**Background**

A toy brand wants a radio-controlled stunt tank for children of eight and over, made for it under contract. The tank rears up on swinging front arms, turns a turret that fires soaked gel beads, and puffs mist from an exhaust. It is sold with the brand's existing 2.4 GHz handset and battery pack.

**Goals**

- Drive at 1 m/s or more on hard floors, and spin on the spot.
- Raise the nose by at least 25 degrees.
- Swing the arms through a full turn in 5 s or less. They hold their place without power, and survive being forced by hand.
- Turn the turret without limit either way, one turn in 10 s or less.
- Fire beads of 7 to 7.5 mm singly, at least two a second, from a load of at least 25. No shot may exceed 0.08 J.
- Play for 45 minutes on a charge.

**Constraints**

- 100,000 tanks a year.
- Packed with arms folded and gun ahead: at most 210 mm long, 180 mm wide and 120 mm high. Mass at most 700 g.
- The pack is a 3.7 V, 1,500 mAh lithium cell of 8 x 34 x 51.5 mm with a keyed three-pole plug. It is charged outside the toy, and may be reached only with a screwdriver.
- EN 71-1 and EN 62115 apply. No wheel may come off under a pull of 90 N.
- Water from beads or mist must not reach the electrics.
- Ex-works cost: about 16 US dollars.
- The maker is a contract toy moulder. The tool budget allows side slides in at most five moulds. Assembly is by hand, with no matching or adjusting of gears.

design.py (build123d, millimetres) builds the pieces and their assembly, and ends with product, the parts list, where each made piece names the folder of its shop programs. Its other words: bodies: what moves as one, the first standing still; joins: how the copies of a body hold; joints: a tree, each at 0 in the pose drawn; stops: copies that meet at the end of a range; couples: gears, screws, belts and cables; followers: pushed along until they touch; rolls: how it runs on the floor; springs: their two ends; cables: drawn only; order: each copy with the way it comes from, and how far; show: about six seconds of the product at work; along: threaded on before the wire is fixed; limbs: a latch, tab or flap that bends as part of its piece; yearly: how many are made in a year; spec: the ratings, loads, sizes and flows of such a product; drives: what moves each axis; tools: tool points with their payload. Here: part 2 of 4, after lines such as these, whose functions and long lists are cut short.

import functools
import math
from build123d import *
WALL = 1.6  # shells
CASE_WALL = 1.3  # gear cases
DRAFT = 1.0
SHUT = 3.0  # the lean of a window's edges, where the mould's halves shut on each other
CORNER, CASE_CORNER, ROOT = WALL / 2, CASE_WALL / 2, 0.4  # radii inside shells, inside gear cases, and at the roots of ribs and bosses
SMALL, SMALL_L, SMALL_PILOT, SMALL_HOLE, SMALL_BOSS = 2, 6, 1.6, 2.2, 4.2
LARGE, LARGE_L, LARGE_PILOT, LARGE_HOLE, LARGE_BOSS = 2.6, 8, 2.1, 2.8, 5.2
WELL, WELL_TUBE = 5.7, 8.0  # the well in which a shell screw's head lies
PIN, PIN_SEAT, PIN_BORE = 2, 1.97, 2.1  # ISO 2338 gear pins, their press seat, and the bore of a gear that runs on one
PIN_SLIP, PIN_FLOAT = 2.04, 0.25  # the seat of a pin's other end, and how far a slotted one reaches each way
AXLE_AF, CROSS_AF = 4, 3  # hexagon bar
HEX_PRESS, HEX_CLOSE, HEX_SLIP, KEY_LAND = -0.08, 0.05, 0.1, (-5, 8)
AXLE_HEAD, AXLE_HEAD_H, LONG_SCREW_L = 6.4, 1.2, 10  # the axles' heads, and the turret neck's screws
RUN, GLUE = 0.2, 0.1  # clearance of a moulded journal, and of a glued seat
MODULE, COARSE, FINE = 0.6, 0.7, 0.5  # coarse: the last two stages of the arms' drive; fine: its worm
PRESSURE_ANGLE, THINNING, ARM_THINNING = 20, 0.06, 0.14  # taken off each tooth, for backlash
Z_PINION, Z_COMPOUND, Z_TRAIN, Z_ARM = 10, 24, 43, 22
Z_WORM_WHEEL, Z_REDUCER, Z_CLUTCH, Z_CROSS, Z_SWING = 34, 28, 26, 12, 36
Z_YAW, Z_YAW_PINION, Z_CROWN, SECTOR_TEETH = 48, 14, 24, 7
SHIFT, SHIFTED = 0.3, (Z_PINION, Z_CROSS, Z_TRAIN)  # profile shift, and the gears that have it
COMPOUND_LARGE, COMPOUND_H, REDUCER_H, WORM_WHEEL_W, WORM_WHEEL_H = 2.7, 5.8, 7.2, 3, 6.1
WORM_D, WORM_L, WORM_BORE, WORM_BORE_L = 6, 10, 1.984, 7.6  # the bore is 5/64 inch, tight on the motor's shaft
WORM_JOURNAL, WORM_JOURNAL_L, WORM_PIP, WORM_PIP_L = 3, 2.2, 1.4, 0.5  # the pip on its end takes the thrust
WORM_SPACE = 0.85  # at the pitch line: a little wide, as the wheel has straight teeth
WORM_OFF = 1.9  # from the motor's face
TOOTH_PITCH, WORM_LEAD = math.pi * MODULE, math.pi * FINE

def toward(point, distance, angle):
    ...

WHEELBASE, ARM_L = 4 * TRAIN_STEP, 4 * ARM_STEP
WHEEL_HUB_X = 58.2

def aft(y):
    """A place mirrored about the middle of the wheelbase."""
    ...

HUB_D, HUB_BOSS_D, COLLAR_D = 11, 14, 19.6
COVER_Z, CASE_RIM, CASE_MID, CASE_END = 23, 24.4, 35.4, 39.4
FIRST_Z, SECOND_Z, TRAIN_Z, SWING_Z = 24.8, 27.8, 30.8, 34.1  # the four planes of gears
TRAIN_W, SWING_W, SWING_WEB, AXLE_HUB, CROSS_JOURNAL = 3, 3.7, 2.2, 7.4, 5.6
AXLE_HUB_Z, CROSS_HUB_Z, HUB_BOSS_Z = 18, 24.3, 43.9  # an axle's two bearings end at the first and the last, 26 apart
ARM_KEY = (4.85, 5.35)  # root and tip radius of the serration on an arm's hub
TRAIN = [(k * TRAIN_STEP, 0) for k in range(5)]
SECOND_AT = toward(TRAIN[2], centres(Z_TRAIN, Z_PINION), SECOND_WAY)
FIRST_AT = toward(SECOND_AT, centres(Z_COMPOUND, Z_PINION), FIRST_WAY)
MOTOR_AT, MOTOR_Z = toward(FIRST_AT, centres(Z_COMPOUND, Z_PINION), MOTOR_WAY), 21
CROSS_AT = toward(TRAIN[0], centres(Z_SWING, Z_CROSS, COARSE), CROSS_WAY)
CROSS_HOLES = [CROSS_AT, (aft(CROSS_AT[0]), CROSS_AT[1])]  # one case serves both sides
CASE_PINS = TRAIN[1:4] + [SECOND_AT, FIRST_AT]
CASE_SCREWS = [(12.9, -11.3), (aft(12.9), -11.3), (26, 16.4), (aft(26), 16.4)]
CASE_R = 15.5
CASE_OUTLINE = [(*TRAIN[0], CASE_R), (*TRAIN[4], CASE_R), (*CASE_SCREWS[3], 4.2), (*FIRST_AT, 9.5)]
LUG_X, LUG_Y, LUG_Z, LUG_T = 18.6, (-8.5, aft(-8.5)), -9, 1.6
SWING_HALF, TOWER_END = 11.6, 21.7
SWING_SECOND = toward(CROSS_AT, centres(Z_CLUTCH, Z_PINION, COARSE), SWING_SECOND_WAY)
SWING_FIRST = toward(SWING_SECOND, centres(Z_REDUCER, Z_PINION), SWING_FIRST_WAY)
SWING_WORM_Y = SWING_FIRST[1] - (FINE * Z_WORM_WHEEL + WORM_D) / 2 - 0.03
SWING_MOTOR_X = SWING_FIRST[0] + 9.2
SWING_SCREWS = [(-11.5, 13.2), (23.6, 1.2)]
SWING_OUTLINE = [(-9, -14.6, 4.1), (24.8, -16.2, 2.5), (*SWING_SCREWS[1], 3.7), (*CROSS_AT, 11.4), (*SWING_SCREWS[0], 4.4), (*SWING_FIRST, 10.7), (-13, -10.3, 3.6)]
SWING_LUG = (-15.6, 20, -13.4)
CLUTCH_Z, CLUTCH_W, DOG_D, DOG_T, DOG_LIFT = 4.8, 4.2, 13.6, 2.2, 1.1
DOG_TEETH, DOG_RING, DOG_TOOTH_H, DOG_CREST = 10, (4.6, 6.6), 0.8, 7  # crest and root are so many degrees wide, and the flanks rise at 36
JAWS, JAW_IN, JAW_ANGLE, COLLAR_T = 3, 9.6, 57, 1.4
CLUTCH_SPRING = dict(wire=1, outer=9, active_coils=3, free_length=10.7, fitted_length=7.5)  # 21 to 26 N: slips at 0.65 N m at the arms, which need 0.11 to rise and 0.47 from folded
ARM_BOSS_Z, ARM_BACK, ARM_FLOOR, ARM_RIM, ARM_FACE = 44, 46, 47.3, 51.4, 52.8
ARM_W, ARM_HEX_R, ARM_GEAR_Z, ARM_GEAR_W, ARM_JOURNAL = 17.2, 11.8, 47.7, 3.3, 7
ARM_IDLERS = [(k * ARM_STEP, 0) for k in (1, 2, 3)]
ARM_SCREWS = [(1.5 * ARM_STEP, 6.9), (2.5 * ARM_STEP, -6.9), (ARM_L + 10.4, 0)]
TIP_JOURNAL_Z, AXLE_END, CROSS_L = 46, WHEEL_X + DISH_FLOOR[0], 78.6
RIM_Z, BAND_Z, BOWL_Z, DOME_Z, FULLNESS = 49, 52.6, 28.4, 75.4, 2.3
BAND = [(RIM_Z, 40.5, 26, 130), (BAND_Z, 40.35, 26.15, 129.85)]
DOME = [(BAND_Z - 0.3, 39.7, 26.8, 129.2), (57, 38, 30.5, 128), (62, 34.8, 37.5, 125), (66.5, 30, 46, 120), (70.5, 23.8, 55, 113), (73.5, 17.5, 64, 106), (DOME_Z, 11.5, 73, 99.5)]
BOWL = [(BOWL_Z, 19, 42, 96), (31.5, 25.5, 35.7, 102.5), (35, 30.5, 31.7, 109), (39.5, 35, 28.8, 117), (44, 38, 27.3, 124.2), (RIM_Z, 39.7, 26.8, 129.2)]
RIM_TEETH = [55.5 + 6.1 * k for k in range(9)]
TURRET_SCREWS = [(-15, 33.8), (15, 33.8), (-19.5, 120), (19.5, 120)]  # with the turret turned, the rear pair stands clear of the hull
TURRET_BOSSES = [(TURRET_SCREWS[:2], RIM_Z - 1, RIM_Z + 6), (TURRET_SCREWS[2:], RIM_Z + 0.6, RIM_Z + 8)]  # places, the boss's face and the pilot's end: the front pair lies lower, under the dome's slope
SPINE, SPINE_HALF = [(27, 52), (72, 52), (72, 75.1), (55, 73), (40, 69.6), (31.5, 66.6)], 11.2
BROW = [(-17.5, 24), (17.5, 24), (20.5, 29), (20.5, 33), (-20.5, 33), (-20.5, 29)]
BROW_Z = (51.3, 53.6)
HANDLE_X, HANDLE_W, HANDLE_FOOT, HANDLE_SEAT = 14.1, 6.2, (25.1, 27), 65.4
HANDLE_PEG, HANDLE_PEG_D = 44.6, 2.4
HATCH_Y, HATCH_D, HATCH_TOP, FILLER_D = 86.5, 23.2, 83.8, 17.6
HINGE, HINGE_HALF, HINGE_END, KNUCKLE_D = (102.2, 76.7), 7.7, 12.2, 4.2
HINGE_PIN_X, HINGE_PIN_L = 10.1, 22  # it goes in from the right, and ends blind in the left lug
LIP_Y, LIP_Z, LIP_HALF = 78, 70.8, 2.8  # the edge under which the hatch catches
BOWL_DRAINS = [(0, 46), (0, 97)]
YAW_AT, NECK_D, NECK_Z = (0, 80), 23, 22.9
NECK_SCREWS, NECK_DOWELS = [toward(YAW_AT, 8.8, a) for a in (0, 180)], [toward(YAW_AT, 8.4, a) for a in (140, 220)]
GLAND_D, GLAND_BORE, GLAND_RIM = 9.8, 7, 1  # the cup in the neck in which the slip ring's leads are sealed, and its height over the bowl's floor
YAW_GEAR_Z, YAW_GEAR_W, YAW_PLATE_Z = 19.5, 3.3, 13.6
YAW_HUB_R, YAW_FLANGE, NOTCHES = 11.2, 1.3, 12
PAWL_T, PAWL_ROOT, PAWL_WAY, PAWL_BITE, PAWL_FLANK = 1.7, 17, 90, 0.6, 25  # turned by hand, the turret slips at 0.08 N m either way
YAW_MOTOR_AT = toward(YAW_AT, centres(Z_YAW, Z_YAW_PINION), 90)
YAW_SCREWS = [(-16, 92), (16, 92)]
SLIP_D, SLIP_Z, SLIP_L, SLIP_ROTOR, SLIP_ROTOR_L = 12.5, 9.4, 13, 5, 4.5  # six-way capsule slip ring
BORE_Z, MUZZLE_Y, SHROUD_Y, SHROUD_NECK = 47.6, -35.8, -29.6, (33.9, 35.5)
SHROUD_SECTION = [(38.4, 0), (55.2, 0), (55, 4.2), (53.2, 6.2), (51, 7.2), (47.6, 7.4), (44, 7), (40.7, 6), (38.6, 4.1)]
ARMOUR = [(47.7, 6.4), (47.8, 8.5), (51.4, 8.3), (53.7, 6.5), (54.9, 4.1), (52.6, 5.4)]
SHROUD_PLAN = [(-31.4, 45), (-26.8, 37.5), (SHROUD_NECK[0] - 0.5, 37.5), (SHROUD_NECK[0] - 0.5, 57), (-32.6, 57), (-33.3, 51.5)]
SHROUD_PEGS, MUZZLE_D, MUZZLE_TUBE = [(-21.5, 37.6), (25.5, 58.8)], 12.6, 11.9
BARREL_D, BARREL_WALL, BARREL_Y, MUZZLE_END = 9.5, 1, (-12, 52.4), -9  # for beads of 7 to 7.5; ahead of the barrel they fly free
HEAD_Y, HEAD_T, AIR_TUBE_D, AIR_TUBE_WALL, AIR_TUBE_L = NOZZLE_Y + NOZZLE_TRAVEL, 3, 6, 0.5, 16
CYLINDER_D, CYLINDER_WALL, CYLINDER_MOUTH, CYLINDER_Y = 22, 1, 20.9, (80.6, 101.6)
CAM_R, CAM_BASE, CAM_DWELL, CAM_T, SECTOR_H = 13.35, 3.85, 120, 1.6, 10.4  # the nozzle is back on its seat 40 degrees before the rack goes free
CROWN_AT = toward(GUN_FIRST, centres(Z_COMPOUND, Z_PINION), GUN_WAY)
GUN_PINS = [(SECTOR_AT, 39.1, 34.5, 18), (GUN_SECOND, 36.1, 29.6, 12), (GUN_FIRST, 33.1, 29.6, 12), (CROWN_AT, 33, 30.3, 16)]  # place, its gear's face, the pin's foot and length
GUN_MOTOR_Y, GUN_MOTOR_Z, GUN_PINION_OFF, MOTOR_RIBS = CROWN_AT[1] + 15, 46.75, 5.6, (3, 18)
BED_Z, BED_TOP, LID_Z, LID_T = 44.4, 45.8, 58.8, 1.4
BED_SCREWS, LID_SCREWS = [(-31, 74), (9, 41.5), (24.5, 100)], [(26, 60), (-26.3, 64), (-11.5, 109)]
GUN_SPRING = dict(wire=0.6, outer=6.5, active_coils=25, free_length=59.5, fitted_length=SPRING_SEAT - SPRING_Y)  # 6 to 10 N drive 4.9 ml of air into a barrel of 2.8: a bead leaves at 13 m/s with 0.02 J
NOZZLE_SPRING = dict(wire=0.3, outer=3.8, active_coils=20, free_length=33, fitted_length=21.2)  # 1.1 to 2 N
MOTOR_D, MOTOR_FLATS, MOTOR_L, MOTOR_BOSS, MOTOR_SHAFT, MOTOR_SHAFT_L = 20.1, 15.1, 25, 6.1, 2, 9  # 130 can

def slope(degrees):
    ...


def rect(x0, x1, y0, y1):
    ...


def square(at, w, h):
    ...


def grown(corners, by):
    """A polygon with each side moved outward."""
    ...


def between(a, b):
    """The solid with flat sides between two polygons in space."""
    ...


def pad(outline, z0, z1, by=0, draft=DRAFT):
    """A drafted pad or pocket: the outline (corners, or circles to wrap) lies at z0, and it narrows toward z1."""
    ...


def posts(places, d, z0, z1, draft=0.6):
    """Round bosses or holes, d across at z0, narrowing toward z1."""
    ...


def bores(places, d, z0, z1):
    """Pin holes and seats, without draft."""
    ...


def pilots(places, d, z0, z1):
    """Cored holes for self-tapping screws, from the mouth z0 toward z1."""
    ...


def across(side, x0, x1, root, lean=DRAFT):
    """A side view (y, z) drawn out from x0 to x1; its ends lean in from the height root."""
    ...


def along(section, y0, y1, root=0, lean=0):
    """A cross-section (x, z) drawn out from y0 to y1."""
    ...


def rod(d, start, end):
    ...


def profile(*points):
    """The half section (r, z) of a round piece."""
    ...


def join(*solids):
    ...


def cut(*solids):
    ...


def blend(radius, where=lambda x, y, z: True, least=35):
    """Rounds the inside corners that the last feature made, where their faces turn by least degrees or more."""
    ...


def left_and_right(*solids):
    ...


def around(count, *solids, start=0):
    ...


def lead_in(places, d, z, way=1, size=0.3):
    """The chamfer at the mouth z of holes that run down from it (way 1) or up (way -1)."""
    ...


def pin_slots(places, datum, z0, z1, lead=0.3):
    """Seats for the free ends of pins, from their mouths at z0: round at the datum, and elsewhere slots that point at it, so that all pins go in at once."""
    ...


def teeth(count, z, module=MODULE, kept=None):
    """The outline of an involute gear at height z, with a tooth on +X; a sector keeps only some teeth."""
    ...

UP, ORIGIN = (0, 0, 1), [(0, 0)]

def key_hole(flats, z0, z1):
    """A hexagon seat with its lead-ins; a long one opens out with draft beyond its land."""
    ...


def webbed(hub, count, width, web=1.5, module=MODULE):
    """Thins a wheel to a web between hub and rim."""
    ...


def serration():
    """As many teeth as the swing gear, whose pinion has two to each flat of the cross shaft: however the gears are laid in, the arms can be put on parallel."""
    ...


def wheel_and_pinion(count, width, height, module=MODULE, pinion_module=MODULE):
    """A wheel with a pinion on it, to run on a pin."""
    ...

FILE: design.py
def make_reducer_gear():
    return wheel_and_pinion(Z_REDUCER, COMPOUND_LARGE, REDUCER_H, MODULE, COARSE)


def make_motor_pinion():
    with BuildPart() as gear:
        extrude(teeth(Z_PINION, 0), 3.4, dir=UP)
        cut(bores(ORIGIN, MOTOR_SHAFT - 0.05, -1, 5), lead_in(ORIGIN, MOTOR_SHAFT - 0.05, 0, -1))
    return gear.part


def make_cross_pinion():
    """Slides on the cross shaft, and runs in both case and cover."""
    start, end, tip = CROSS_HUB_Z - SWING_Z, CASE_END - SWING_Z - 0.2, COARSE * (Z_CROSS / 2 + 1 + SHIFT)
    with BuildPart() as gear:
        extrude(teeth(Z_CROSS, 0, COARSE), SWING_W, dir=UP)
        revolve(profile((tip - 0.4, SWING_W + 0.1), (tip + 0.1, SWING_W + 0.1), (tip + 0.1, SWING_W - 0.4)), Axis.Z, mode=Mode.SUBTRACT)  # the tips clear the case's rounded corner
        join(posts(ORIGIN, CROSS_JOURNAL, SWING_W, end), posts(ORIGIN, CROSS_JOURNAL + 0.6, 0, start))
        cut(key_hole(CROSS_AF + HEX_CLOSE, start, end))
    return gear.part


def make_arm_idler():
    with BuildPart() as gear:
        extrude(teeth(Z_ARM, 0), ARM_GEAR_W, dir=UP)
        webbed(4.8, Z_ARM, ARM_GEAR_W, 1.9)
        join(posts(ORIGIN, 4.4, 1, ARM_GEAR_W + 0.25))
        cut(posts(ORIGIN, 5.4, -0.1, ARM_PIN_BOSS + 0.05), bores(ORIGIN, PIN_BORE, -1, 5), lead_in(ORIGIN, PIN_BORE, ARM_PIN_BOSS + 0.05, -1))
    return gear.part


def journalled_gear(start, fit):
    """An arm's end gear, with its inner journal from start; the axle goes right through."""
    low, high = start - ARM_GEAR_Z, WHEEL_HUB_X - 0.1 - ARM_GEAR_Z
    with BuildPart() as gear:
        extrude(teeth(Z_ARM, 0), ARM_GEAR_W, dir=UP)
        join(posts(ORIGIN, ARM_JOURNAL, 0, low), posts(ORIGIN, ARM_JOURNAL, ARM_GEAR_W, high), posts(ORIGIN, 9, 1, ARM_GEAR_W + 0.25), posts(ORIGIN, 9, 1, -0.25))
        cut(key_hole(AXLE_AF + fit, low, high))
    return gear.part


def make_arm_gear():
    """Slides on the pivot axle, so that the arm comes off once the wheel is off; it runs the whole length of the arm's hub."""
    return journalled_gear(SWING_Z + 0.5, HEX_CLOSE)


def make_tip_gear():
    return journalled_gear(TIP_JOURNAL_Z, HEX_PRESS)


def worm_groove():
    """Half widths of the thread's groove: (radius, half width) at its floor and above the crest."""
    return [(WORM_D / 2 + h, WORM_SPACE / 2 + h * slope(PRESSURE_ANGLE)) for h in (-1.25 * FINE, FINE + 0.1)]


def make_worm():
    """Right hand, one start, lead angle 4.8 degrees: its friction and the motor's drag hold the load. The motor's shaft enters at z = 0."""
    (r0, w0), (r1, w1) = worm_groove()
    turn = Solid.sweep(profile((r0, -w0), (r1, -w1), (r1, w1), (r0, w0)), Wire([Edge.make_helix(WORM_LEAD, WORM_LEAD, WORM_D / 2)]), is_frenet=True)
    with BuildPart() as worm:
        r, j, pip, end = WORM_D / 2 + FINE, WORM_JOURNAL / 2, WORM_PIP / 2, WORM_L + WORM_JOURNAL_L
        revolve(profile((0, 0), (r, 0), (r, WORM_L), (j, WORM_L), (j, end), (pip, end), (pip, end + WORM_PIP_L), (0, end + WORM_PIP_L)), Axis.Z)
        for k in range(-1, int(WORM_L / WORM_LEAD) + 1):
            cut(Pos(0, 0, k * WORM_LEAD) * turn)
        cut(bores(ORIGIN, WORM_BORE, 0, WORM_BORE_L))
    return worm.part


def dog_teeth(root, crest, start=0):
    """The slip clutch's teeth; every line on their flanks points at the axis."""
    top, foot = DOG_CREST / 2, 180 / DOG_TEETH - DOG_CREST / 2
    ends = [Wire.make_polygon([(r, r * slope(a), z) for a, z in ((-foot, root), (-top, crest), (top, crest), (foot, root))]) for r in DOG_RING]
    return around(DOG_TEETH, Solid.make_loft(ends, ruled=True), start=start)


def jaws(root, tip, start=0):
    """They stand round the spring, far enough out to slide under the clutch's torque."""
    ring = posts(ORIGIN, DOG_D, root, tip)[0] - posts(ORIGIN, JAW_IN, root, tip, -0.6)[0]
    return around(JAWS, ring & pad([(0, 0), *(toward((0, 0), DOG_D, s * JAW_ANGLE / 2) for s in (-1, 1))], root, tip, draft=0.55), start=start)


def make_clutch_gear():
    with BuildPart() as gear:
        extrude(teeth(Z_CLUTCH, 0, COARSE), CLUTCH_W, dir=UP)
        join(dog_teeth(CLUTCH_W, CLUTCH_W + DOG_TOOTH_H))
        cut(bores(ORIGIN, CROSS_JOURNAL + 0.08, -1, 6), lead_in(ORIGIN, CROSS_JOURNAL + 0.08, 0, -1, 0.2))
    return gear.part


def make_clutch_dog():
    """Slides on the hub's round spigot, and drives the spring collar by its jaws."""
    with BuildPart() as dog:
        join(posts(ORIGIN, DOG_D + 0.1, DOG_TOOTH_H, DOG_T), posts(ORIGIN, 8.4, DOG_TOOTH_H, 0.1), dog_teeth(DOG_TOOTH_H, 0, 180 / DOG_TEETH))
        join(jaws(DOG_T, DOG_T + CLUTCH_SPRING["fitted_length"] - DOG_LIFT - 0.2))
        cut(bores(ORIGIN, CROSS_JOURNAL + 0.08, -1, 5), lead_in(ORIGIN, CROSS_JOURNAL + 0.08, 0.1, -1, 0.2))
    return dog.part


HUB_ENDS = (-7.5, 8.4)


def make_clutch_hub():
    """Its shoulder and the spring collar's lie close to the case, which takes the spring if their seats creep."""
    with BuildPart() as hub:
        join(posts(ORIGIN, CROSS_JOURNAL, -3.15, HUB_ENDS[0]), posts(ORIGIN, 7, 0, -3.15), posts(ORIGIN, CROSS_JOURNAL, 0, HUB_ENDS[1]))
        cut(key_hole(CROSS_AF + HEX_PRESS, *HUB_ENDS))
    return hub.part


def make_spring_collar():
    start, end = -4.9, COLLAR_T + 2
    with BuildPart() as collar:
        join(posts(ORIGIN, DOG_D + 0.1, 0, COLLAR_T), posts(ORIGIN, CROSS_JOURNAL, COLLAR_T, end), posts(ORIGIN, 6.6, 0, start), jaws(0, DOG_LIFT - CLUTCH_SPRING["fitted_length"], 180 / JAWS))
        cut(key_hole(CROSS_AF + HEX_PRESS, start, end))
    return collar.part


def coil(sizes):
    with BuildPart() as spring:
        with BuildSketch():
            Circle(sizes["outer"] / 2)
            Circle(sizes["outer"] / 2 - sizes["wire"], mode=Mode.SUBTRACT)
        extrude(amount=sizes["fitted_length"])
    return spring.part


def make_clutch_spring():
    return coil(CLUTCH_SPRING)


def make_plunger_spring():
    return coil(GUN_SPRING)


def make_nozzle_spring():
    return coil(NOZZLE_SPRING)


def pip(by=0):
    """A tooth of the turret's slip clutch on +X, or its notch."""
    tip, deep = YAW_HUB_R + 0.1 + PAWL_BITE + by, PAWL_BITE + 0.35
    half = 0.2 + deep / slope(PAWL_FLANK)
    return [(tip - deep, -half), (tip, -0.2), (tip, 0.2), (tip - deep, half)]


def arc_band(r0, r1, a0, a1, z0, z1):
    """A curved slot that widens from z0 toward z1."""
    lean = abs(z1 - z0) * slope(0.6)
    return Solid.revolve(profile((r0, z0), (r1, z0), (r1 + lean, z1), (r0 - lean, z1)), a1 - a0, Axis.Z).rotate(Axis.Z, a0)


def make_yaw_gear():
    """A ring, notched inside for the hub's pawls."""
    with BuildPart() as gear:
        extrude(teeth(Z_YAW, 0), YAW_GEAR_W - 0.1, dir=UP)
        cut(bores(ORIGIN, 2 * YAW_HUB_R + RUN, -1, 5), around(NOTCHES, pad(pip(0.02), -1, 5, draft=0)))
    return gear.part


def make_yaw_hub():
    """Screwed under the turret's neck; its flange carries the yaw gear, and so holds the turret down. Its two pawls face each other: either way round one leads and one trails."""
    screws, dowels = ([(x, y - YAW_AT[1]) for x, y in places] for places in (NECK_SCREWS, NECK_DOWELS))
    inner, end, outer = YAW_HUB_R - PAWL_T, PAWL_WAY + 13, YAW_HUB_R + PAWL_BITE + 0.3
    both = lambda *solids: [t for s in solids for t in (s, s.mirror(Plane.XZ))]
    with BuildPart() as hub:
        join(posts(ORIGIN, 2 * YAW_HUB_R, -0.05, YAW_GEAR_W), posts(ORIGIN, 2 * YAW_HUB_R + 4.2, -0.05, -YAW_FLANGE), posts(dowels, 2.2, YAW_GEAR_W, YAW_GEAR_W + 1.4))
        cut(both(arc_band(inner - 1, outer, PAWL_ROOT, end + 6, -0.05, -2), arc_band(inner - 1, outer, PAWL_ROOT, end + 6, YAW_GEAR_W - 0.2, 6)))
        cut(both(arc_band(inner - 1, inner, PAWL_ROOT, end + 6, -0.05, 5), arc_band(inner - 1, outer, end, end + 6, -0.05, 5)))
        join(both(pad(pip(), -0.05, YAW_GEAR_W - 0.2, draft=0).rotate(Axis.Z, PAWL_WAY)))
        cut([posts(ORIGIN, SLIP_D + 0.7, -0.05, z, -0.6) for z in (-2, 5)], bores(screws, SMALL_HOLE, -2, 5))
    return hub.part


def make_yaw_pinion():
    with BuildPart() as gear:
        extrude(teeth(Z_YAW_PINION, 0), YAW_GEAR_W + 0.4, dir=UP)
        cut(bores(ORIGIN, 2.95, -1, 5)[0] - pad(rect(-2, 2, 1, 2), -2, 6), lead_in(ORIGIN, 2.95, 0, -1))  # D shaft, 3 mm
    return gear.part


def make_sector_gear():
    """Its cam draws the nozzle back to let a bead in, while its seven teeth draw the plunger."""
    ends = [toward((0, 0), CAM_R, s * CAM_DWELL / 2) for s in (-1, 1)]
    feet = [toward((0, 0), CAM_BASE, s * (CAM_DWELL / 2 + math.degrees(math.acos(CAM_BASE / CAM_R)))) for s in (-1, 1)]
    with BuildPart() as gear:
        extrude(teeth(Z_TRAIN, 0), TRAIN_W, dir=UP)
        with BuildSketch(Plane.XY.offset(TRAIN_W)) as cam:
            with BuildLine():
                ThreePointArc(ends[0], (CAM_R, 0), ends[1])
                Line(ends[1], feet[1])
                ThreePointArc(feet[1], (-CAM_BASE, 0), feet[0])
                Line(feet[0], ends[0])
            make_face()
            fillet(cam.vertices().sort_by(Axis.X)[-2:], 1)
        extrude(amount=CAM_T, dir=UP)
        extrude(teeth(Z_PINION, TRAIN_W + CAM_T, kept=SECTOR_TEETH), SECTOR_H - TRAIN_W - CAM_T, dir=UP)
        revolve(profile((2.4, -0.01), (10.7, -0.01), (10.5, 1.6), (2.6, 1.6)), Axis.Z, mode=Mode.SUBTRACT)
        cut(bores(ORIGIN, PIN_BORE, -1, 12), lead_in(ORIGIN, PIN_BORE, 0, -1))
    return gear.part


CROWN_BACK, CROWN_R, CROWN_TOOTH = 8.5, 8.4, [(7.1, 0.62, 0.18), (8.2, 0.96, 0.1)]  # radius, and half width at root and at tip


def make_crown_gear():
    """A pinion under a face gear, which the launcher motor's pinion drives from above."""
    pitch = GUN_MOTOR_Z - GUN_PINS[3][1] - MODULE * (Z_PINION / 2 + SHIFT)
    root, tip = pitch - 1.25 * MODULE, pitch + MODULE
    tooth = Solid.make_loft([Wire.make_polygon([(r, -a, root), (r, -b, tip), (r, b, tip), (r, a, root)]) for r, a, b in CROWN_TOOTH], ruled=True)
    with BuildPart() as gear:
        extrude(teeth(Z_PINION, 0), TRAIN_W, dir=UP)
        join(posts(ORIGIN, 7.8, CROWN_BACK, TRAIN_W), bores(ORIGIN, 2 * CROWN_R, CROWN_BACK, root), posts(ORIGIN, 4.6, root, BED_Z - GUN_PINS[3][1] - 0.15))
        join(around(Z_CROWN, tooth))
        cut(bores(ORIGIN, PIN_BORE, -1, 13), lead_in(ORIGIN, PIN_BORE, 0, -1))
    return gear.part


# ---------------------------------------------------------------- gear cases

def case_ends():
    """The two bulges that hold a swing gear and its pinion."""
    return [[(*TRAIN[0], CASE_R - 0.2), (*CROSS_HOLES[0], 6.7)], [(*TRAIN[4], CASE_R - 0.2), (*CROSS_HOLES[1], 6.7)]]


def make_gear_case():
    floor, boss, ends = CASE_MID - CASE_WALL, SECOND_Z + COMPOUND_H + 0.15, [TRAIN[0], TRAIN[4]]
    with BuildPart() as case:
        join(pad(CASE_OUTLINE, CASE_RIM, CASE_MID, 2), [pad(o, CASE_MID - 0.5, CASE_END, -0.05) for o in case_ends()], posts(ends, HUB_BOSS_D, CASE_END - 0.5, HUB_BOSS_Z))
        blend(CASE_CORNER)
        add(pad(CASE_OUTLINE, CASE_RIM, HUB_BOSS_Z + 1), mode=Mode.INTERSECT)
        cut(pad(CASE_OUTLINE, CASE_RIM - 0.1, floor, -CASE_WALL))
        blend(CASE_CORNER, lambda x, y, z: z < CASE_MID - 1)
        join(posts(CASE_PINS, 5, CASE_MID - 0.5, CASE_MID + 0.9))
        cut([pad(o, floor - 1, SWING_Z + SWING_W + 0.2, -CASE_WALL) for o in case_ends()])
        blend(ROOT, lambda x, y, z: z > SWING_Z + SWING_W)
        bosses = [pad([(x, y, SMALL_BOSS / 2), (x, y + math.copysign(5, y), SMALL_BOSS / 2)], floor + 0.5, CASE_RIM, 0.1) for x, y in CASE_SCREWS]  # run into the wall
        join([b & pad(CASE_OUTLINE, CASE_RIM - 1, CASE_MID, -0.5) for b in bosses])
        blend(ROOT, lambda x, y, z: min(math.dist((x, y), at) for at in CASE_SCREWS) < 4.5)
        join(posts([SECOND_AT], 4, floor + 0.5, boss))
        cut(pilots(CASE_SCREWS, SMALL_PILOT, CASE_RIM, floor), [pin_slots([at], TRAIN[2], boss if at == SECOND_AT else floor, CASE_MID - 0.05) for at in CASE_PINS])
        cut(posts(ends, HUB_D + RUN + 0.04, HUB_BOSS_Z, 36, 0.55), lead_in(ends, HUB_D + RUN, HUB_BOSS_Z, size=0.2), bores(CROSS_HOLES, CROSS_JOURNAL + RUN, 36, 41), lead_in(CROSS_HOLES, CROSS_JOURNAL + RUN, SWING_Z + SWING_W + 0.2, -1))
    return case.part


def motor_seat(z0, z1, by, draft=0.6):
    """The section of a 130 can, with its flats facing along X."""
    return posts([MOTOR_AT], MOTOR_D + 2 * by, z0, z1, draft)[0] & pad(square(MOTOR_AT, MOTOR_FLATS + 2 * by, 30), z0, z1, draft=draft)


def slotted_lug(x, y, root, tip, screw):
    """A foot that stands out along Z, with a slot for a screw along Y."""
    way = math.copysign(1, tip - root)
    foot = pad(rect(x - 3.2, x + 3.2, y, y + LUG_T), root, tip, 0.04, 0.55)
    return foot - rod(SMALL_HOLE, (x, y - 1, screw), (x, y + 3, screw)) - pad(rect(x - SMALL_HOLE / 2, x + SMALL_HOLE / 2, y - 1, y + 3), screw, tip + way, draft=-1)


def make_gear_cover():
    ends = [TRAIN[0], TRAIN[4]]
    with BuildPart() as cover:
        join(pad(CASE_OUTLINE, CASE_RIM, COVER_Z))
        join(pad(CASE_OUTLINE, CASE_RIM, CASE_RIM + 1, -CASE_WALL - 0.1) - pad(CASE_OUTLINE, CASE_RIM + 1.1, CASE_RIM - 0.1, -CASE_WALL - 1) - pad(rect(-20, 125, -7, 30), 23, 27) - pad(rect(6, aft(6), -20, -6), 23, 27) - pad(rect(-1, 1, -20, 0), 23, 27, draft=0))
        join(posts(ends, AXLE_HUB + 3, CASE_RIM, TRAIN_Z - 0.15), posts(TRAIN[1:4], 4.8, CASE_RIM, TRAIN_Z - 0.15, DRAFT), posts([SECOND_AT], 4.2, CASE_RIM, SECOND_Z - 0.15, DRAFT))
        blend(ROOT)
        join(motor_seat(COVER_Z, 12, 1.35) - motor_seat(11.9, COVER_Z, 0.09), posts([MOTOR_AT], 9, COVER_Z, MOTOR_Z))
        blend(ROOT, least=60)
        join(posts(ends, AXLE_HUB + 3, COVER_Z, AXLE_HUB_Z + 0.2), posts(CROSS_HOLES, CROSS_JOURNAL + 3.4, CASE_RIM, TRAIN_Z - 1))
        blend(CASE_CORNER)
        # a post that backs the other side's motor, and the feet
        join(posts([(aft(MOTOR_AT[0]), MOTOR_AT[1])], 3.6, COVER_Z, MOTOR_L + 1.6 - MOTOR_Z), [slotted_lug(y, LUG_Z, COVER_Z + 0.2, LUG_X - 3, LUG_X) for y in LUG_Y])
        blend(ROOT, lambda x, y, z: z > COVER_Z - 0.1)
        join(posts([FIRST_AT], 4.6, CASE_RIM, FIRST_Z - 0.1), posts(CASE_PINS, 4.6, COVER_Z, COVER_Z - 0.8))
        cut(posts(ends, AXLE_HUB + RUN, TRAIN_Z, AXLE_HUB_Z), lead_in(ends, AXLE_HUB + RUN, TRAIN_Z - 0.15), bores(CASE_PINS, PIN_SEAT, COVER_Z + 0.3, 32))
        cut(posts(TRAIN[1:4] + [SECOND_AT], PIN + 0.25, TRAIN_Z, COVER_Z + 3.5, 1.5))
        cut(bores([MOTOR_AT], MOTOR_BOSS + 0.1, 20, 26), bores(CASE_SCREWS, SMALL_HOLE, 20, 26))
        seat = CROSS_JOURNAL + 0.5 + RUN  # the cross pinion stands in it while the case is closed
        cut(posts(CROSS_HOLES, seat, TRAIN_Z - 1, CROSS_HUB_Z - 0.1), lead_in(CROSS_HOLES, seat, TRAIN_Z - 1), bores(CROSS_HOLES, 4, 20, 26), lead_in(CROSS_HOLES, 4, COVER_Z, -1))
    return cover.part


def swing_window(way):
    """For the motor's terminals."""
    return pad(rect(SWING_MOTOR_X + MOTOR_L - 1, 36, SWING_WORM_Y - 3.6, SWING_WORM_Y + 3.6), -way * 0.1, way * 8, draft=SHUT)


def swing_half(way):
    """One half of the swing case: shell, worm bearing and the cradle of the motor."""
    wall, worm_end = way * (SWING_HALF - CASE_WALL), SWING_MOTOR_X - WORM_OFF - WORM_L
    thrust = worm_end - WORM_JOURNAL_L - WORM_PIP_L - 0.05
    join(pad(SWING_OUTLINE, 0, way * SWING_HALF, draft=0.6))
    cut(pad(SWING_OUTLINE, -way * 0.1, wall, -CASE_WALL, 0.6))
    blend(CASE_CORNER)
    ribs = [rect(thrust - 2.4, worm_end - 0.5, -18, SWING_WORM_Y + 2.6), rect(SWING_MOTOR_X - 1.3, SWING_MOTOR_X, -18, -3.8), rect(8, 9.2, -18, -0.6), rect(16, 17.2, -18, -0.6)]
    for rib in ribs:
        join(pad(rib, wall + way * 0.5, 0, 0.02, 0.6) & pad(SWING_OUTLINE, -way, way * SWING_HALF, -0.2, 0.6))
        blend(ROOT)
    axis = lambda d, x0, x1: rod(d, (x0, SWING_WORM_Y, 0), (x1, SWING_WORM_Y, 0))
    can = axis(MOTOR_D + 0.1, SWING_MOTOR_X, SWING_MOTOR_X + MOTOR_L + 0.1) & pad(rect(0, 40, SWING_WORM_Y - MOTOR_FLATS / 2 - 0.1, SWING_WORM_Y + MOTOR_FLATS / 2 + 0.1), -way * 0.1, way * 11, draft=0.6)
    cut(can, axis(MOTOR_BOSS + 0.1, SWING_MOTOR_X - 2, SWING_MOTOR_X + 1), axis(WORM_JOURNAL + 0.15, thrust, worm_end + 1))
    cut(swing_window(way))


SWING_PINS = [(SWING_FIRST, -WORM_WHEEL_W / 2, WORM_WHEEL_H, -4.5), (SWING_SECOND, WORM_WHEEL_W / 2 + 0.3, REDUCER_H, -1.6)]  # place, its gear's face and height, the pin's end
CASE_PIN_L = 12


def make_swing_case():
    wall = SWING_HALF - CASE_WALL
    with BuildPart() as case:
        swing_half(1)
        join(posts([CROSS_AT], DOG_D + 3.8, SWING_HALF - 0.5, TOWER_END))
        blend(CASE_CORNER, lambda x, y, z: z > wall + 1)
        join(posts(SWING_SCREWS, SMALL_BOSS + 0.3, wall + 0.5, -wall))
        chamfer(case.edges().group_by(Axis.Z)[0], 0.45)  # clear of the cover's corners
        ties = [[(*at, SMALL_BOSS / 2), (*toward(at, 3, way), SMALL_BOSS / 2)] for at, way in zip(SWING_SCREWS, (130, 5))]  # the bosses run into the wall
        join([pad(tie, wall + 0.5, 0, 0.2, 0.6) & pad(SWING_OUTLINE, -1, SWING_HALF, -0.2, 0.6) for tie in ties])
        blend(ROOT, lambda x, y, z: z > 0.1)
        cut(posts([CROSS_AT], DOG_D + 1.2, wall - 1, TOWER_END - 1.45))
        blend(ROOT, lambda x, y, z: z > SWING_HALF)
        cut(bores([CROSS_AT], CROSS_JOURNAL + RUN, 15, 23), lead_in([CROSS_AT], CROSS_JOURNAL + RUN, TOWER_END - 1.45, -1, 0.2), pilots(SWING_SCREWS, SMALL_PILOT, -wall, 6))
        for at, face, high, end in SWING_PINS:
            join(posts([at], 4.4, wall + 0.5, face + high + 0.15))
            blend(ROOT)
            cut(bores([at], PIN_SLIP, 0, end + CASE_PIN_L + 0.05), lead_in([at], PIN_SLIP, face + high + 0.15, -1))
    return case.part


def make_swing_cover():
    wall = CASE_WALL - SWING_HALF
    with BuildPart() as cover:
        swing_half(-1)
        join(posts([CROSS_AT], CROSS_JOURNAL + 3, wall - 0.5, 1.4), slotted_lug(SWING_LUG[1], SWING_LUG[2], 0.3 - SWING_HALF, SWING_LUG[0] - 3, SWING_LUG[0]))
        blend(ROOT, lambda x, y, z: z > -SWING_HALF - 0.1)
        cut(posts([CROSS_AT], CROSS_JOURNAL + RUN, 1.5, -SWING_HALF - 0.1, 0.55), lead_in([CROSS_AT], CROSS_JOURNAL + RUN, 1.4), bores(SWING_SCREWS, SMALL_HOLE, -13, -9))
        for at, face, _, end in SWING_PINS:
            join(posts([at], 4.4, wall - 0.5, face - 0.15))
            blend(CASE_CORNER)
            cut(bores([at], PIN_SEAT, 3, end))
    return cover.part


def make_yaw_bracket():
    top = YAW_PLATE_Z + WALL
    with BuildPart() as bracket:
        join(pad([(*YAW_AT, 8.4), (*YAW_SCREWS[1], 3.6), (5.2, YAW_MOTOR_AT[1] + 4.2, 3.2), (-5.2, YAW_MOTOR_AT[1] + 4.2, 3.2), (*YAW_SCREWS[0], 3.6)], top, YAW_PLATE_Z))
        join(posts([YAW_AT], SLIP_D + 3, YAW_PLATE_Z, SLIP_Z + 0.6), pad(square(YAW_MOTOR_AT, 14.6, 12.6), YAW_PLATE_Z, YAW_PLATE_Z - 2.8))
        cut(posts([YAW_AT], SLIP_D + 2 * GLUE, SLIP_Z + 0.5, top + 0.1, 0.55), lead_in([YAW_AT], SLIP_D + GLUE, top), pad(square(YAW_MOTOR_AT, 12.3, 10.3), YAW_PLATE_Z - 3, YAW_PLATE_Z))
        cut(bores([YAW_MOTOR_AT], 4.2, 10, 17), bores([(s * 4.5, YAW_MOTOR_AT[1]) for s in (-1, 1)], 1.8, 13, 17), bores(YAW_SCREWS, SMALL_HOLE, 10, 17))
    return bracket.part


# ---------------------------------------------------------------- arms

def arm_ends(by=0):
    """The two hexagons with rounded corners."""
    return [[(*toward((x, 0), ARM_HEX_R - 1.7, 60 * k + 30), 1.5 + by) for k in range(6)] for x in (0, ARM_L)]

def arm_shank(by=0):
    return rect(0, ARM_L, -ARM_W / 2 - by, ARM_W / 2 + by)


ARM_PIN_Z, ARM_PIN_L, ARM_PIN_BOSS = 46.3, 6, 0.65


def make_arm_case():
    ends, key_end = [(0, 0), (ARM_L, 0)], SWING_Z + SWING_W + 0.05
    with BuildPart() as arm:
        join([pad(o, ARM_RIM, ARM_BOSS_Z + 0.5) for o in arm_ends()], [pad(o, ARM_BOSS_Z + 0.5, ARM_BOSS_Z, -0.12, 45) for o in arm_ends()])
        join(pad(arm_shank(), ARM_RIM, ARM_BACK + 1.1), pad(arm_shank(), ARM_BACK + 1.1, ARM_BACK, -0.08, 45))
        join(posts(ARM_IDLERS, 6.4, ARM_BACK, ARM_BACK - 0.6, 15), posts(ends[1:], 9.8, ARM_BOSS_Z, ARM_BOSS_Z - 0.45, 15))
        nose = Solid.revolve(profile((0, SWING_Z + 0.1), (ARM_KEY[0] - 0.2, SWING_Z + 0.1), (ARM_KEY[1] + 0.3, SWING_Z + 1.1), (ARM_KEY[1] + 0.3, key_end), (0, key_end)), 360, Axis.Z)
        join(posts(ORIGIN, HUB_D + 0.05, ARM_BOSS_Z, key_end), pad(serration(), key_end, SWING_Z, draft=0.55) & nose)
        cut(pad([(0, 0, 7.5), (ARM_L, 0, 7.5)], ARM_RIM + 0.1, ARM_FLOOR, draft=0.6), posts(ends, 16.4, ARM_RIM + 0.1, ARM_BOSS_Z + 1.5, 0.6))
        join(posts(ends, ARM_JOURNAL + 2.8, ARM_BOSS_Z + 1, ARM_FLOOR), posts(ARM_SCREWS, SMALL_BOSS - 0.1, ARM_BACK - 0.4, ARM_RIM), posts(ARM_IDLERS, 4.2, ARM_FLOOR, ARM_GEAR_Z + ARM_PIN_BOSS - 0.05))
        cut(posts(ORIGIN, ARM_JOURNAL + RUN, ARM_FLOOR, SWING_Z), bores(ends[1:], ARM_JOURNAL + RUN, ARM_FLOOR, TIP_JOURNAL_Z - AXLE_HEAD_H - 0.2), lead_in(ends, ARM_JOURNAL + RUN, ARM_FLOOR, size=0.2))
        cut(bores(ARM_IDLERS, PIN_SEAT, ARM_PIN_Z, ARM_RIM), bores(ARM_SCREWS, SMALL_PILOT, ARM_RIM, ARM_BACK + 0.3))
    return arm.part


def make_arm_cover():
    ends = [(0, 0), (ARM_L, 0)]
    with BuildPart() as cover:
        join([pad(o, ARM_RIM, ARM_FACE) for o in arm_ends()], pad(arm_shank(), ARM_RIM, ARM_FACE), posts(ARM_SCREWS, SMALL_BOSS, ARM_RIM, ARM_FACE))
        join(posts(ends, ARM_JOURNAL + 3, ARM_FACE, WHEEL_HUB_X - 0.3), posts(ARM_IDLERS, 5, ARM_FACE, ARM_FACE + 0.7))
        cut(posts(ends, ARM_JOURNAL + RUN, ARM_RIM, WHEEL_HUB_X), lead_in(ends, ARM_JOURNAL + RUN, ARM_RIM, -1), bores(ARM_SCREWS, SMALL_HOLE, 49, 54))
        cut(pin_slots(ARM_IDLERS, ARM_IDLERS[1], ARM_RIM, ARM_PIN_Z + ARM_PIN_L + 0.05, 0.2))
    return cover.part


# ---------------------------------------------------------------- turret

def egg_point(row, angle):
    z, half, front, rear = row
    c, s = math.cos(angle), math.sin(angle)
    r = (abs(c) ** FULLNESS + abs(s) ** FULLNESS) ** (-1 / FULLNESS)
    return Vector(half * r * c, (front + rear) / 2 + (rear - front) / 2 * r * s, z)


def egg(rows, ruled=False):
    sections = [Wire([Edge.make_spline([egg_point(r, math.pi * (k + 6) / 12) for k in range(24)], periodic=True, parameters=list(range(25)))]) for r in rows]
    return Solid.make_loft(sections, ruled)


def inward(rows, wall):
    """The rows of the room behind a wall."""
    out = []
    for k, (z, half, front, rear) in enumerate(rows):
        a, b = rows[max(k - 1, 0)], rows[min(k + 1, len(rows) - 1)]
        rise, run = b[0] - a[0], b[1] - a[1]
        drop = wall * run / math.hypot(rise, run)
        shift = lambda i, way: wall * math.hypot(rise, b[i] - a[i]) / rise - way * drop * (b[i] - a[i]) / rise
        out.append((z + drop, half - shift(1, 1), front + shift(2, -1), rear - shift(3, 1)))
    return out


@functools.cache
def dome_room(wall):
    rows = inward(DOME, wall)
    return egg([(RIM_Z - 1, *(v + s * (wall - 0.05) for v, s in zip(BAND[0][1:], (-1, 1, -1))))] + [(54, *(v + s * (wall + 0.3) for v, s in zip(DOME[0][1:], (-1, 1, -1))))] + rows[2:-1] + [(DOME_Z - wall, *rows[-1][1:])])


@functools.cache
def bowl_room(wall):
    rows = inward(BOWL, wall)
    return egg([(BOWL_Z + wall, *rows[0][1:])] + rows[1:-1] + [(RIM_Z + 1, *rows[-1][1:])])


def spine(inset=0):
    foot, half = SPINE[0][1] - 2 * bool(inset), SPINE_HALF - 1.05 * inset
    return across(grown(SPINE, -inset)[2:] + [(SPINE[0][0] + inset + 0.6, foot), (SPINE[1][0] - inset, foot)], -half, half, SPINE[0][1], 15)


def gun_notch():
    """The opening for the shroud, in bowl and top."""
    half = [(4.3, 38.3), (6.2, 40.5), (7.4, 43.9), (8.8, 47.4), (8.85, RIM_Z), (8.7, 51.7), (6.9, 54), (5.2, 55.8), (4.9, 63.7)]
    return along(half + [(-x, z) for x, z in half[::-1]], 20, SHROUD_NECK[0] - 0.4)


def rim_tooth(y):
    angle = next(a / 500 for a in range(-700, 700) if egg_point(BAND[0], a / 500).Y >= y)
    at, ahead = egg_point(BAND[0], angle), egg_point(BAND[0], angle + 0.01)
    return Plane(at, x_dir=ahead - at, z_dir=UP).location * pad([(-1.6, -1.3), (1.6, -1.3), (1.9, 1.4), (-1.9, 1.4)], 0, 4.9, draft=2)


HANDLE_PEGS = [(s * HANDLE_X, HANDLE_PEG) for s in (-1, 1)]


def handle_slots():
    return left_and_right(pad(rect(HANDLE_X - 2.5, HANDLE_X + 2.5, *HANDLE_FOOT), BROW_Z[1] + 0.1, BROW_Z[0] - 0.1, 0.05, 0))


def catch_way():
    """The slope down which the hatch's barb slides to the lip."""
    return across([(LIP_Y - 1.8, HATCH_SEAT + 0.3), (LIP_Y, LIP_Z), (LIP_Y + 2, LIP_Z), (LIP_Y + 2.3, HATCH_SEAT + 0.3)], -LIP_HALF, LIP_HALF, LIP_Z, -SHUT)


def hinge_bore(d, half):
    return rod(d, (-half, *HINGE), (half, *HINGE))


def make_turret_top():
    with BuildPart() as top:
        join(egg(BAND, True))
        join(egg(DOME))
        join(spine(), pad(BROW, *BROW_Z), left_and_right([rim_tooth(y) for y in RIM_TEETH]))
        join(left_and_right(between([(18.3, 25.4, BROW_Z[0]), (23.5, 33.6, RIM_Z), (23.5, 33.6, BAND_Z), (18.3, 25.4, BROW_Z[1])], [(15.3, 27.4, BROW_Z[0]), (20.5, 35.6, RIM_Z), (20.5, 35.6, BAND_Z), (15.3, 27.4, BROW_Z[1])])))
        # the hatch's seat and hinge lugs
        lug = [(HINGE[0] - 3.6, 69), (HINGE[0] + 3.6, 69), (HINGE[0] + 3.2, HINGE[1] + 1), (HINGE[0] + 1.4, HINGE[1] + 2.8), (HINGE[0] - 1.4, HINGE[1] + 2.8), (HINGE[0] - 3.2, HINGE[1] + 1)]
        join(posts([(0, HATCH_Y)], HATCH_D + 0.8, 72, HATCH_SEAT, 3), left_and_right(across(lug, HINGE_HALF + 0.05, HINGE_END, 69, 0.6)))
        # the pads beside the spine, the slits beside them, and the panel lines on the flanks
        join(left_and_right(pad(rect(4, 11.4, 59.5, 69), 69.4, 72.9, draft=12)))
        skin = Pos(0, 0, -0.55) * egg(DOME)
        marks = [rect(19.4, 20.6, 59.6, 63.4), [(20.6, 57.4), (21.2, 56.9), (23.6, 60.2), (23, 60.7)], square((24, 71), 1, 1.4), *(rect(27, 36, y, y + 0.6) for y in (81.5, 91.5))]
        cut([m - skin for m in left_and_right([pad(o, 74, 58, 0.1, 0.6) for o in marks])])
        cut(dome_room(WALL))
        cut(spine(WALL))
        # the handles' seats
        seat = rect(HANDLE_X - 2.6, HANDLE_X + 2.6, HANDLE_PEG - 2.2, HANDLE_PEG + 3.2)
        join(left_and_right(pad(seat, HANDLE_SEAT, HANDLE_SEAT - 3, draft=0)))
        cut(left_and_right(pad(square((HANDLE_X, HANDLE_PEG), HANDLE_W + 0.2, 6.2), HANDLE_SEAT, 70, draft=-1)), bores(HANDLE_PEGS, HANDLE_PEG_D + GLUE, HANDLE_SEAT, 60))
        cut(posts([(0, HATCH_Y)], FILLER_D, DOME_Z + 1, 70), gun_notch(), handle_slots(), rod(PIN_SEAT, (HINGE_PIN_X, *HINGE), (-14, *HINGE)), hinge_bore(KNUCKLE_D + 0.7, HINGE_HALF + 0.05))
        join(across([(LIP_Y - 3, 74.6), (LIP_Y - 1.5, LIP_Z), (LIP_Y, LIP_Z), (LIP_Y - 1, 74.6)], -LIP_HALF, LIP_HALF, LIP_Z, 0))
        cut(catch_way())
        # bosses, and the rib that holds the shroud down
        inside = dome_room(WALL / 2)
        join([s & inside for places, face, _ in TURRET_BOSSES for s in posts(places, LARGE_BOSS, face, 70, -0.6)])
        join(pad(rect(-4, 4, SHROUD_NECK[0] + 0.1, SHROUD_NECK[1] - 0.1), 66.6, BORE_Z + 6.35, draft=0.55))
        cut([pilots(places, LARGE_PILOT, face, end) for places, face, end in TURRET_BOSSES])
    return top.part


def grille():
    return [(s * (19.8 + 2.7 * i + 1.35 * (j % 2)), 41.5 + 2.35 * j) for s in (-1, 1) for j in range(4) for i in range(2 if j < 2 else 3) if (i, j) != (2, 3)]


def make_turret_bowl():
    floor, neck_end = BOWL_Z + WALL, YAW_GEAR_Z + YAW_GEAR_W
    with BuildPart() as bowl:
        join(egg(BOWL))
        join(posts([YAW_AT], NECK_D + 0.1, BOWL_Z, neck_end, DRAFT))
        blend(ROOT)
        cut(bowl_room(WALL))
        inside = bowl_room(WALL / 2)
        # the neck is cored from below: the floor runs on over it, and takes the beads' water to the drains
        cut(posts([YAW_AT], NECK_D - 3.1, neck_end, BOWL_Z, DRAFT)[0].cut(*posts(NECK_SCREWS + NECK_DOWELS, SMALL_BOSS, neck_end, BOWL_Z, -0.6)))
        blend(ROOT)
        join(posts([YAW_AT], GLAND_D, BOWL_Z, neck_end), posts([YAW_AT], GLAND_D, floor, floor + GLAND_RIM))
        blend(CORNER)
        cut(posts([YAW_AT], GLAND_BORE, floor + GLAND_RIM, NECK_Z + 1.4))
        blend(CASE_CORNER)
        cut(gun_notch(), posts(grille(), 1.9, 28, 44), bores(BOWL_DRAINS, 2.4, 27, floor + 2))
        cut(bores([YAW_AT], SLIP_ROTOR + RUN, 20, 30), lead_in([YAW_AT], SLIP_ROTOR + RUN, neck_end, -1))  # hot melt fills the gland to its brim: it holds the slip ring's rotor and seals the leads
        # screw wells
        join([s & inside for s in posts(TURRET_SCREWS, WELL_TUBE - 0.5, RIM_Z, 30, -1.5)], [s & dome_room(WALL + 0.15) for s in posts(TURRET_SCREWS, WELL_TUBE - 0.5, RIM_Z, RIM_Z + 1.4)])
        for places, face, _ in TURRET_BOSSES:
            cut(posts(places, WELL, 30, face - WALL), bores(places, LARGE_HOLE, 45, 52), posts(places, LARGE_BOSS + 0.25, RIM_Z + 1.5, face))
        join([s & inside for s in posts(BED_SCREWS, SMALL_BOSS, BED_Z, 28, -0.6)])
        blend(ROOT, lambda x, y, z: min(math.dist((x, y), at) for at in BED_SCREWS) < SMALL_BOSS)
        saddle = pad(rect(-9, 9, SHROUD_NECK[0] + 0.25, SHROUD_NECK[1] - 0.25), BORE_Z, 32, draft=-0.55) - rod(12.7, (0, 30, BORE_Z), (0, 40, BORE_Z))
        join(saddle & inside)
        blend(ROOT, lambda x, y, z: abs(x) < 9.5 and y > 33)
        join(across([(27.5, 38.3), (27.7, 37), (33.9, 34), (33.9, 38.3)], -4.2, 4.2, 38.3, 2) - inside)  # the keel under the shroud's root
        cut(bores(NECK_SCREWS, SMALL_PILOT, 22, NECK_Z + 6), posts(NECK_DOWELS, 2.3, neck_end, BOWL_Z), pilots(BED_SCREWS, SMALL_PILOT, BED_Z, BED_Z - 5.4))
        # the bosses of the launcher's gear pins, and its motor's cradles
        for at, face, foot, _ in GUN_PINS:
            join(posts([at], 4.4, face - 0.15, BOWL_Z, -0.6)[0] & inside)
            blend(ROOT, lambda x, y, z: math.dist((x, y), at) < 3)
            cut(bores([at], PIN_SEAT, foot, face), lead_in([at], PIN_SEAT, face - 0.15))
        motor = rod(MOTOR_D + 0.1, (CROWN_AT[0], GUN_MOTOR_Y, GUN_MOTOR_Z), (CROWN_AT[0], GUN_MOTOR_Y + MOTOR_L, GUN_MOTOR_Z))
        join([pad(square((CROWN_AT[0], GUN_MOTOR_Y + y), 12, 1.1), 39.5, BOWL_Z, draft=-0.55) - motor & inside for y in MOTOR_RIBS])
        blend(ROOT, lambda x, y, z: y > GUN_MOTOR_Y and x < CROWN_AT[0] + 7)
    return bowl.part


def make_turret_handle():
    """Lies on its side; its foot shows under the brow."""
    end = HANDLE_PEG + 3
    frame = [(24.6, BROW_Z[1]), (27.6, BROW_Z[1]), (27.4, 56.6), (33.6, 63.6), (HANDLE_PEG - 3.1, HANDLE_SEAT), (end, HANDLE_SEAT), (end, HANDLE_SEAT + 1.7), (32.6, 65.6), (25.4, 57.2)]
    with BuildPart() as handle:
        for way in (-1, 1):
            join(pad(frame, 0, way * HANDLE_W / 2), pad(rect(*HANDLE_FOOT, 49.4, BROW_Z[1] + 1), 0, way * 2.45))
        join(rod(HANDLE_PEG_D, (HANDLE_PEG, HANDLE_SEAT + 0.5, 0), (HANDLE_PEG, HANDLE_SEAT - 3, 0)))
    return handle.part


CATCH_Y, CATCH_W, CATCH_T, BARB, BARB_BACK = LIP_Y + 0.1, 4.4, 1.2, 0.75, 30  # it opens at a pull of about 4 N
BARB_Z = LIP_Z + 0.05 - BARB * slope(BARB_BACK)
HATCH_SEAT, HATCH_OPEN, CATCH_ROOT, CATCH_BEND = DOME_Z + 0.2, 170, HATCH_TOP - 3.4, 6


def finger_notch():
    return along([(-6.6, HATCH_SEAT - 1), (6.6, HATCH_SEAT - 1), (6.2, HATCH_SEAT + 3), (-6.2, HATCH_SEAT + 3)], HATCH_Y - HATCH_D / 2 - 1, HATCH_Y - 6, HATCH_SEAT, SHUT)


def over_barb(y, z):
    """The window through which the barb is moulded."""
    front = [(CATCH_Y - BARB - 0.05 - (h - BARB_Z) * slope(SHUT), h) for h in (HATCH_TOP + 1, z)]
    return across(front + [(y, z), (y, HATCH_TOP + 1)], -CATCH_W / 2, CATCH_W / 2, HATCH_TOP, SHUT)


def make_hatch():
    seat, r, at = HATCH_SEAT, HATCH_D / 2, [(0, HATCH_Y)]
    with BuildPart() as hatch:
        shell = profile((0, HATCH_TOP), (5, HATCH_TOP - 0.3), (r - 2.2, HATCH_TOP - 1.3), (r - 0.3, HATCH_TOP - 3.6), (r, seat), (r - 1.4, seat), (r - 1.7, HATCH_TOP - 4.1), (r - 2.9, HATCH_TOP - 2.6), (5, HATCH_TOP - 1.8), (0, HATCH_TOP - 1.5))
        revolve(Pos(0, HATCH_Y) * shell, Axis((0, HATCH_Y, 0), UP))
        line = along([(5.5, HATCH_TOP - 0.4), (r - 2.3, HATCH_TOP - 1.6), (r - 0.2, HATCH_TOP - 3.9), (r, HATCH_TOP), (5.5, HATCH_TOP)], -0.3, 0.3, HATCH_TOP, 2)
        cut(finger_notch(), [Pos(0, HATCH_Y) * line.rotate(Axis.Z, a) for a in (-30, 30, 150, 210)])  # panel lines
        tongue = across(rect(HATCH_Y + 7, HINGE[0], seat, seat + 2.6), -HINGE_HALF + 0.15, HINGE_HALF - 0.15, seat) - posts(at, HATCH_D - 1.5, 70, 82)[0]
        join(tongue, hinge_bore(KNUCKLE_D, HINGE_HALF - 0.15))
        tip = LIP_Z
        hook = [(CATCH_Y, HATCH_TOP - 2.2), (CATCH_Y, tip + 0.05), (CATCH_Y - BARB, BARB_Z), (CATCH_Y, tip - 2), (CATCH_Y + CATCH_T - 0.1, tip - 2), (CATCH_Y + CATCH_T + 0.05, HATCH_TOP - 2.2)]
        cut(over_barb(CATCH_Y, seat + 3.2))
        join(across(hook, -CATCH_W / 2, CATCH_W / 2, HATCH_TOP, SHUT))
        cut(hinge_bore(PIN_BORE, 10))
    return hatch.part


def lengthwise(section, x0, x1):
    """A section (Y, Z) of the shroud, drawn out along its X, with draft on both ends."""
    return across(section, x0, x1, 0)


def shroud_body(inset=0):
    """The shroud with its lug and rear hump, or the room inside them."""
    section = [(y, z if z0 else -1.0 * bool(inset)) for (y, z), (_, z0) in zip(grown(SHROUD_SECTION, -inset), SHROUD_SECTION)]
    plan = [(max(x, SHROUD_Y) if inset else x, y) for x, y in SHROUD_PLAN]
    parts = [lengthwise(section, -35, 40) & pad(plan, -1, 6.6 - inset if inset else 9, -inset)]
    for outline, high, draft in (([(-26.7, 43), (-26.7, 38.4), (-24, 34.8), (-17, 34.8), (-12.6, 38.4), (-12.6, 43)], 4.1, 2), ([(19.3, 52), (32.5, 52), (32.5, 63.4), (22, 62.8), (19.3, 56.5)], 4.6, 4)):
        parts.append(pad(outline, -1.0 * bool(inset), high - inset, -inset, draft))
    return parts


def shroud_inside(wall=1.3):
    """The room behind the wall, the barrel's way and the muzzle's seat."""
    return [*shroud_body(wall), rod(BARREL_D + 0.1, (-40, BORE_Z, 0), (40, BORE_Z, 0)), rod(MUZZLE_D + 0.2, (-40, BORE_Z, 0), (SHROUD_Y, BORE_Z, 0)), rod(MUZZLE_TUBE + 0.2, (-40, BORE_Z, 0), (MUZZLE_END + 0.2, BORE_Z, 0))]


def hump_panel():
    """The sunk panel in the front of the rear hump."""
    return pad([(18.6, 57.6), (20.3, 57.6), (21.9, 61.3), (20.2, 61.3)], 0, 3.2, draft=2)


def shroud_half():
    neck = lambda d, x0, x1: rod(d, (x0, BORE_Z, 0), (x1, BORE_Z, 0)) & pad(rect(-50, 50, 30, 60), 0, 12, draft=0)
    join(shroud_body(), neck(12.6, SHROUD_NECK[0] - 1, SHROUD_NECK[1]), neck(15, SHROUD_NECK[1], SHROUD_NECK[1] + 1.5))
    join(lengthwise(ARMOUR, -35, 30) & pad(SHROUD_PLAN, -1, 9), pad([(-32.4, 53), (-13, 53), (-13, 55.1), (-24, 56.9), (-31.6, 57.5), (-32.4, 55.6)], 0, 4.4, draft=6))  # armour, and the hump behind the muzzle
    # armour seams, panels, and the bay with its brackets
    seam = [(47.6, 9), (47.6, 8.1), (51.2, 7.9), (53.4, 6.2), (55, 6.2), (55, 9)]
    cut([lengthwise(seam, x - 0.4, x + 0.4) for x in (-28, -19.7, -11.4)], lengthwise([(53.9, 7), (54, 5.2), (54.5, 4.8), (54.9, 7)], -31, 26))
    cut(pad([(-7.3, 43), (26.5, 43.8), (25.5, 51.4), (-7.3, 50.5)], 9, 6.55, draft=8), [pad(rect(x, x + 5, 41.3, 43.9), 8, 6, draft=10) for x in (-27, -21.3)])
    cut(lengthwise([(51.9, 9), (52, 7.45), (52.7, 6.9), (52.8, 9)], -10, 27), pad([(-27.5, 37.6), (-26.3, 37.7), (-26.3, 38.3), (-27.5, 38.4)], 5, 0, draft=0.6))  # the armour's long groove, and the line across the chin
    cut(hump_panel(), [pad(o, 5, 4.15, draft=10) for o in (rect(24, 30.6, 61, 61.9), rect(25.8, 26.8, 57.6, 60.2), rect(29, 30, 56.6, 59.6))])  # and the slots in the hump's side
    brackets = (1.2, 9.8, 18.4)
    join([pad(rect(x, x + 4.4, 46, 50.2), 6, 7.6, draft=5) for x in brackets], [pad([(x - 1.4, 42.8), (x + 1.8, 42.8), (x + 3.2, 46.4), (x, 46.4)], 6, 7.9, draft=5) for x in brackets])
    ribs = [rect(-29.3 + 1.55 * k, -28.4 + 1.55 * k, 44.5, 47.3) for k in range(14)] + [rect(-6.6 + 1.55 * k, -5.7 + 1.55 * k, 43.2, 49.4) for k in range(4)]
    join([pad(r, 6.2, 8.2, 0.1, 3) for r in ribs])  # ribbed hose
    cut(shroud_inside())
    join(posts(SHROUD_PEGS, 3.8, 3.4, 0))


def make_left_shroud():
    with BuildPart() as shroud:
        shroud_half()
        join(bores(SHROUD_PEGS, 1.7, 0, -2.2))
    return shroud.part


def make_right_shroud():
    with BuildPart() as shroud:
        shroud_half()
        cut(bores(SHROUD_PEGS, 1.8, 0, 2.5))
        mirror(about=Plane.XY, mode=Mode.REPLACE)
    return shroud.part


def make_muzzle():
    """The ring, and behind it a tube that reaches back to the barrel."""
    long, r, tube_r, socket = SHROUD_Y - MUZZLE_Y, MUZZLE_D / 2, MUZZLE_TUBE / 2, (BARREL_D + GLUE) / 2
    floor, end = SHROUD_Y - BARREL_Y[0], SHROUD_Y - MUZZLE_END + 0.4  # room for the gate's stub
    with BuildPart() as muzzle:
        revolve(profile((socket, end), (tube_r - 0.19, end), (tube_r, 0), (r, 0), (r - 0.05, 2.6), (r - 0.15, 2.7), (r - 0.21, long - 0.3), (r - 0.45, long), (5.15, long), (5.1, long - 0.9), (4.3, long - 0.9),
                        (4.08, floor), (socket, floor)), Axis.Z)
    return muzzle.part


def tube(d, wall, length):
    with BuildPart() as pipe:
        with BuildSketch():
            Circle(d / 2)
            Circle(d / 2 - wall, mode=Mode.SUBTRACT)
        extrude(amount=length)
    return pipe.part


def make_barrel():
    return tube(BARREL_D, BARREL_WALL, BARREL_Y[1] - BARREL_Y[0])


# ---------------------------------------------------------------- launcher

def make_cylinder():
    """Drawn tube, with a lead-in for the seal."""
    length, r, mouth = CYLINDER_Y[1] - CYLINDER_Y[0], CYLINDER_D / 2 - CYLINDER_WALL, CYLINDER_MOUTH / 2
    with BuildPart() as cylinder:
        revolve(profile((r, 0), (CYLINDER_D / 2, 0), (CYLINDER_D / 2, length), (mouth, length), (r, length - mouth + r)), Axis.Z)
    return cylinder.part


def make_cylinder_head():
    """Its Z points forward."""
    r, spigot, flange, seat = CYLINDER_D / 2, (CYLINDER_D - GLUE) / 2 - CYLINDER_WALL, HEAD_Y - CYLINDER_Y[0], (AIR_TUBE_D + GLUE / 2) / 2
    with BuildPart() as head:
        revolve(profile((seat, -HEAD_T), (spigot - 0.3, -HEAD_T), (spigot, 0.3 - HEAD_T), (spigot, flange), (r, flange), (r, 0), (seat + 0.2, 0), (seat, -0.2)), Axis.Z)
    return head.part


def make_air_tube():
    """Drawn tube; the nozzle slides on it."""
    return tube(AIR_TUBE_D, AIR_TUBE_WALL, AIR_TUBE_L)


def on_bore(*points):
    """A round body about Y, from its half section (r, y)."""
    return Solid.revolve(Face(Wire.make_polygon([(r, y, 0) for r, y in points])), 360, Axis.Y)
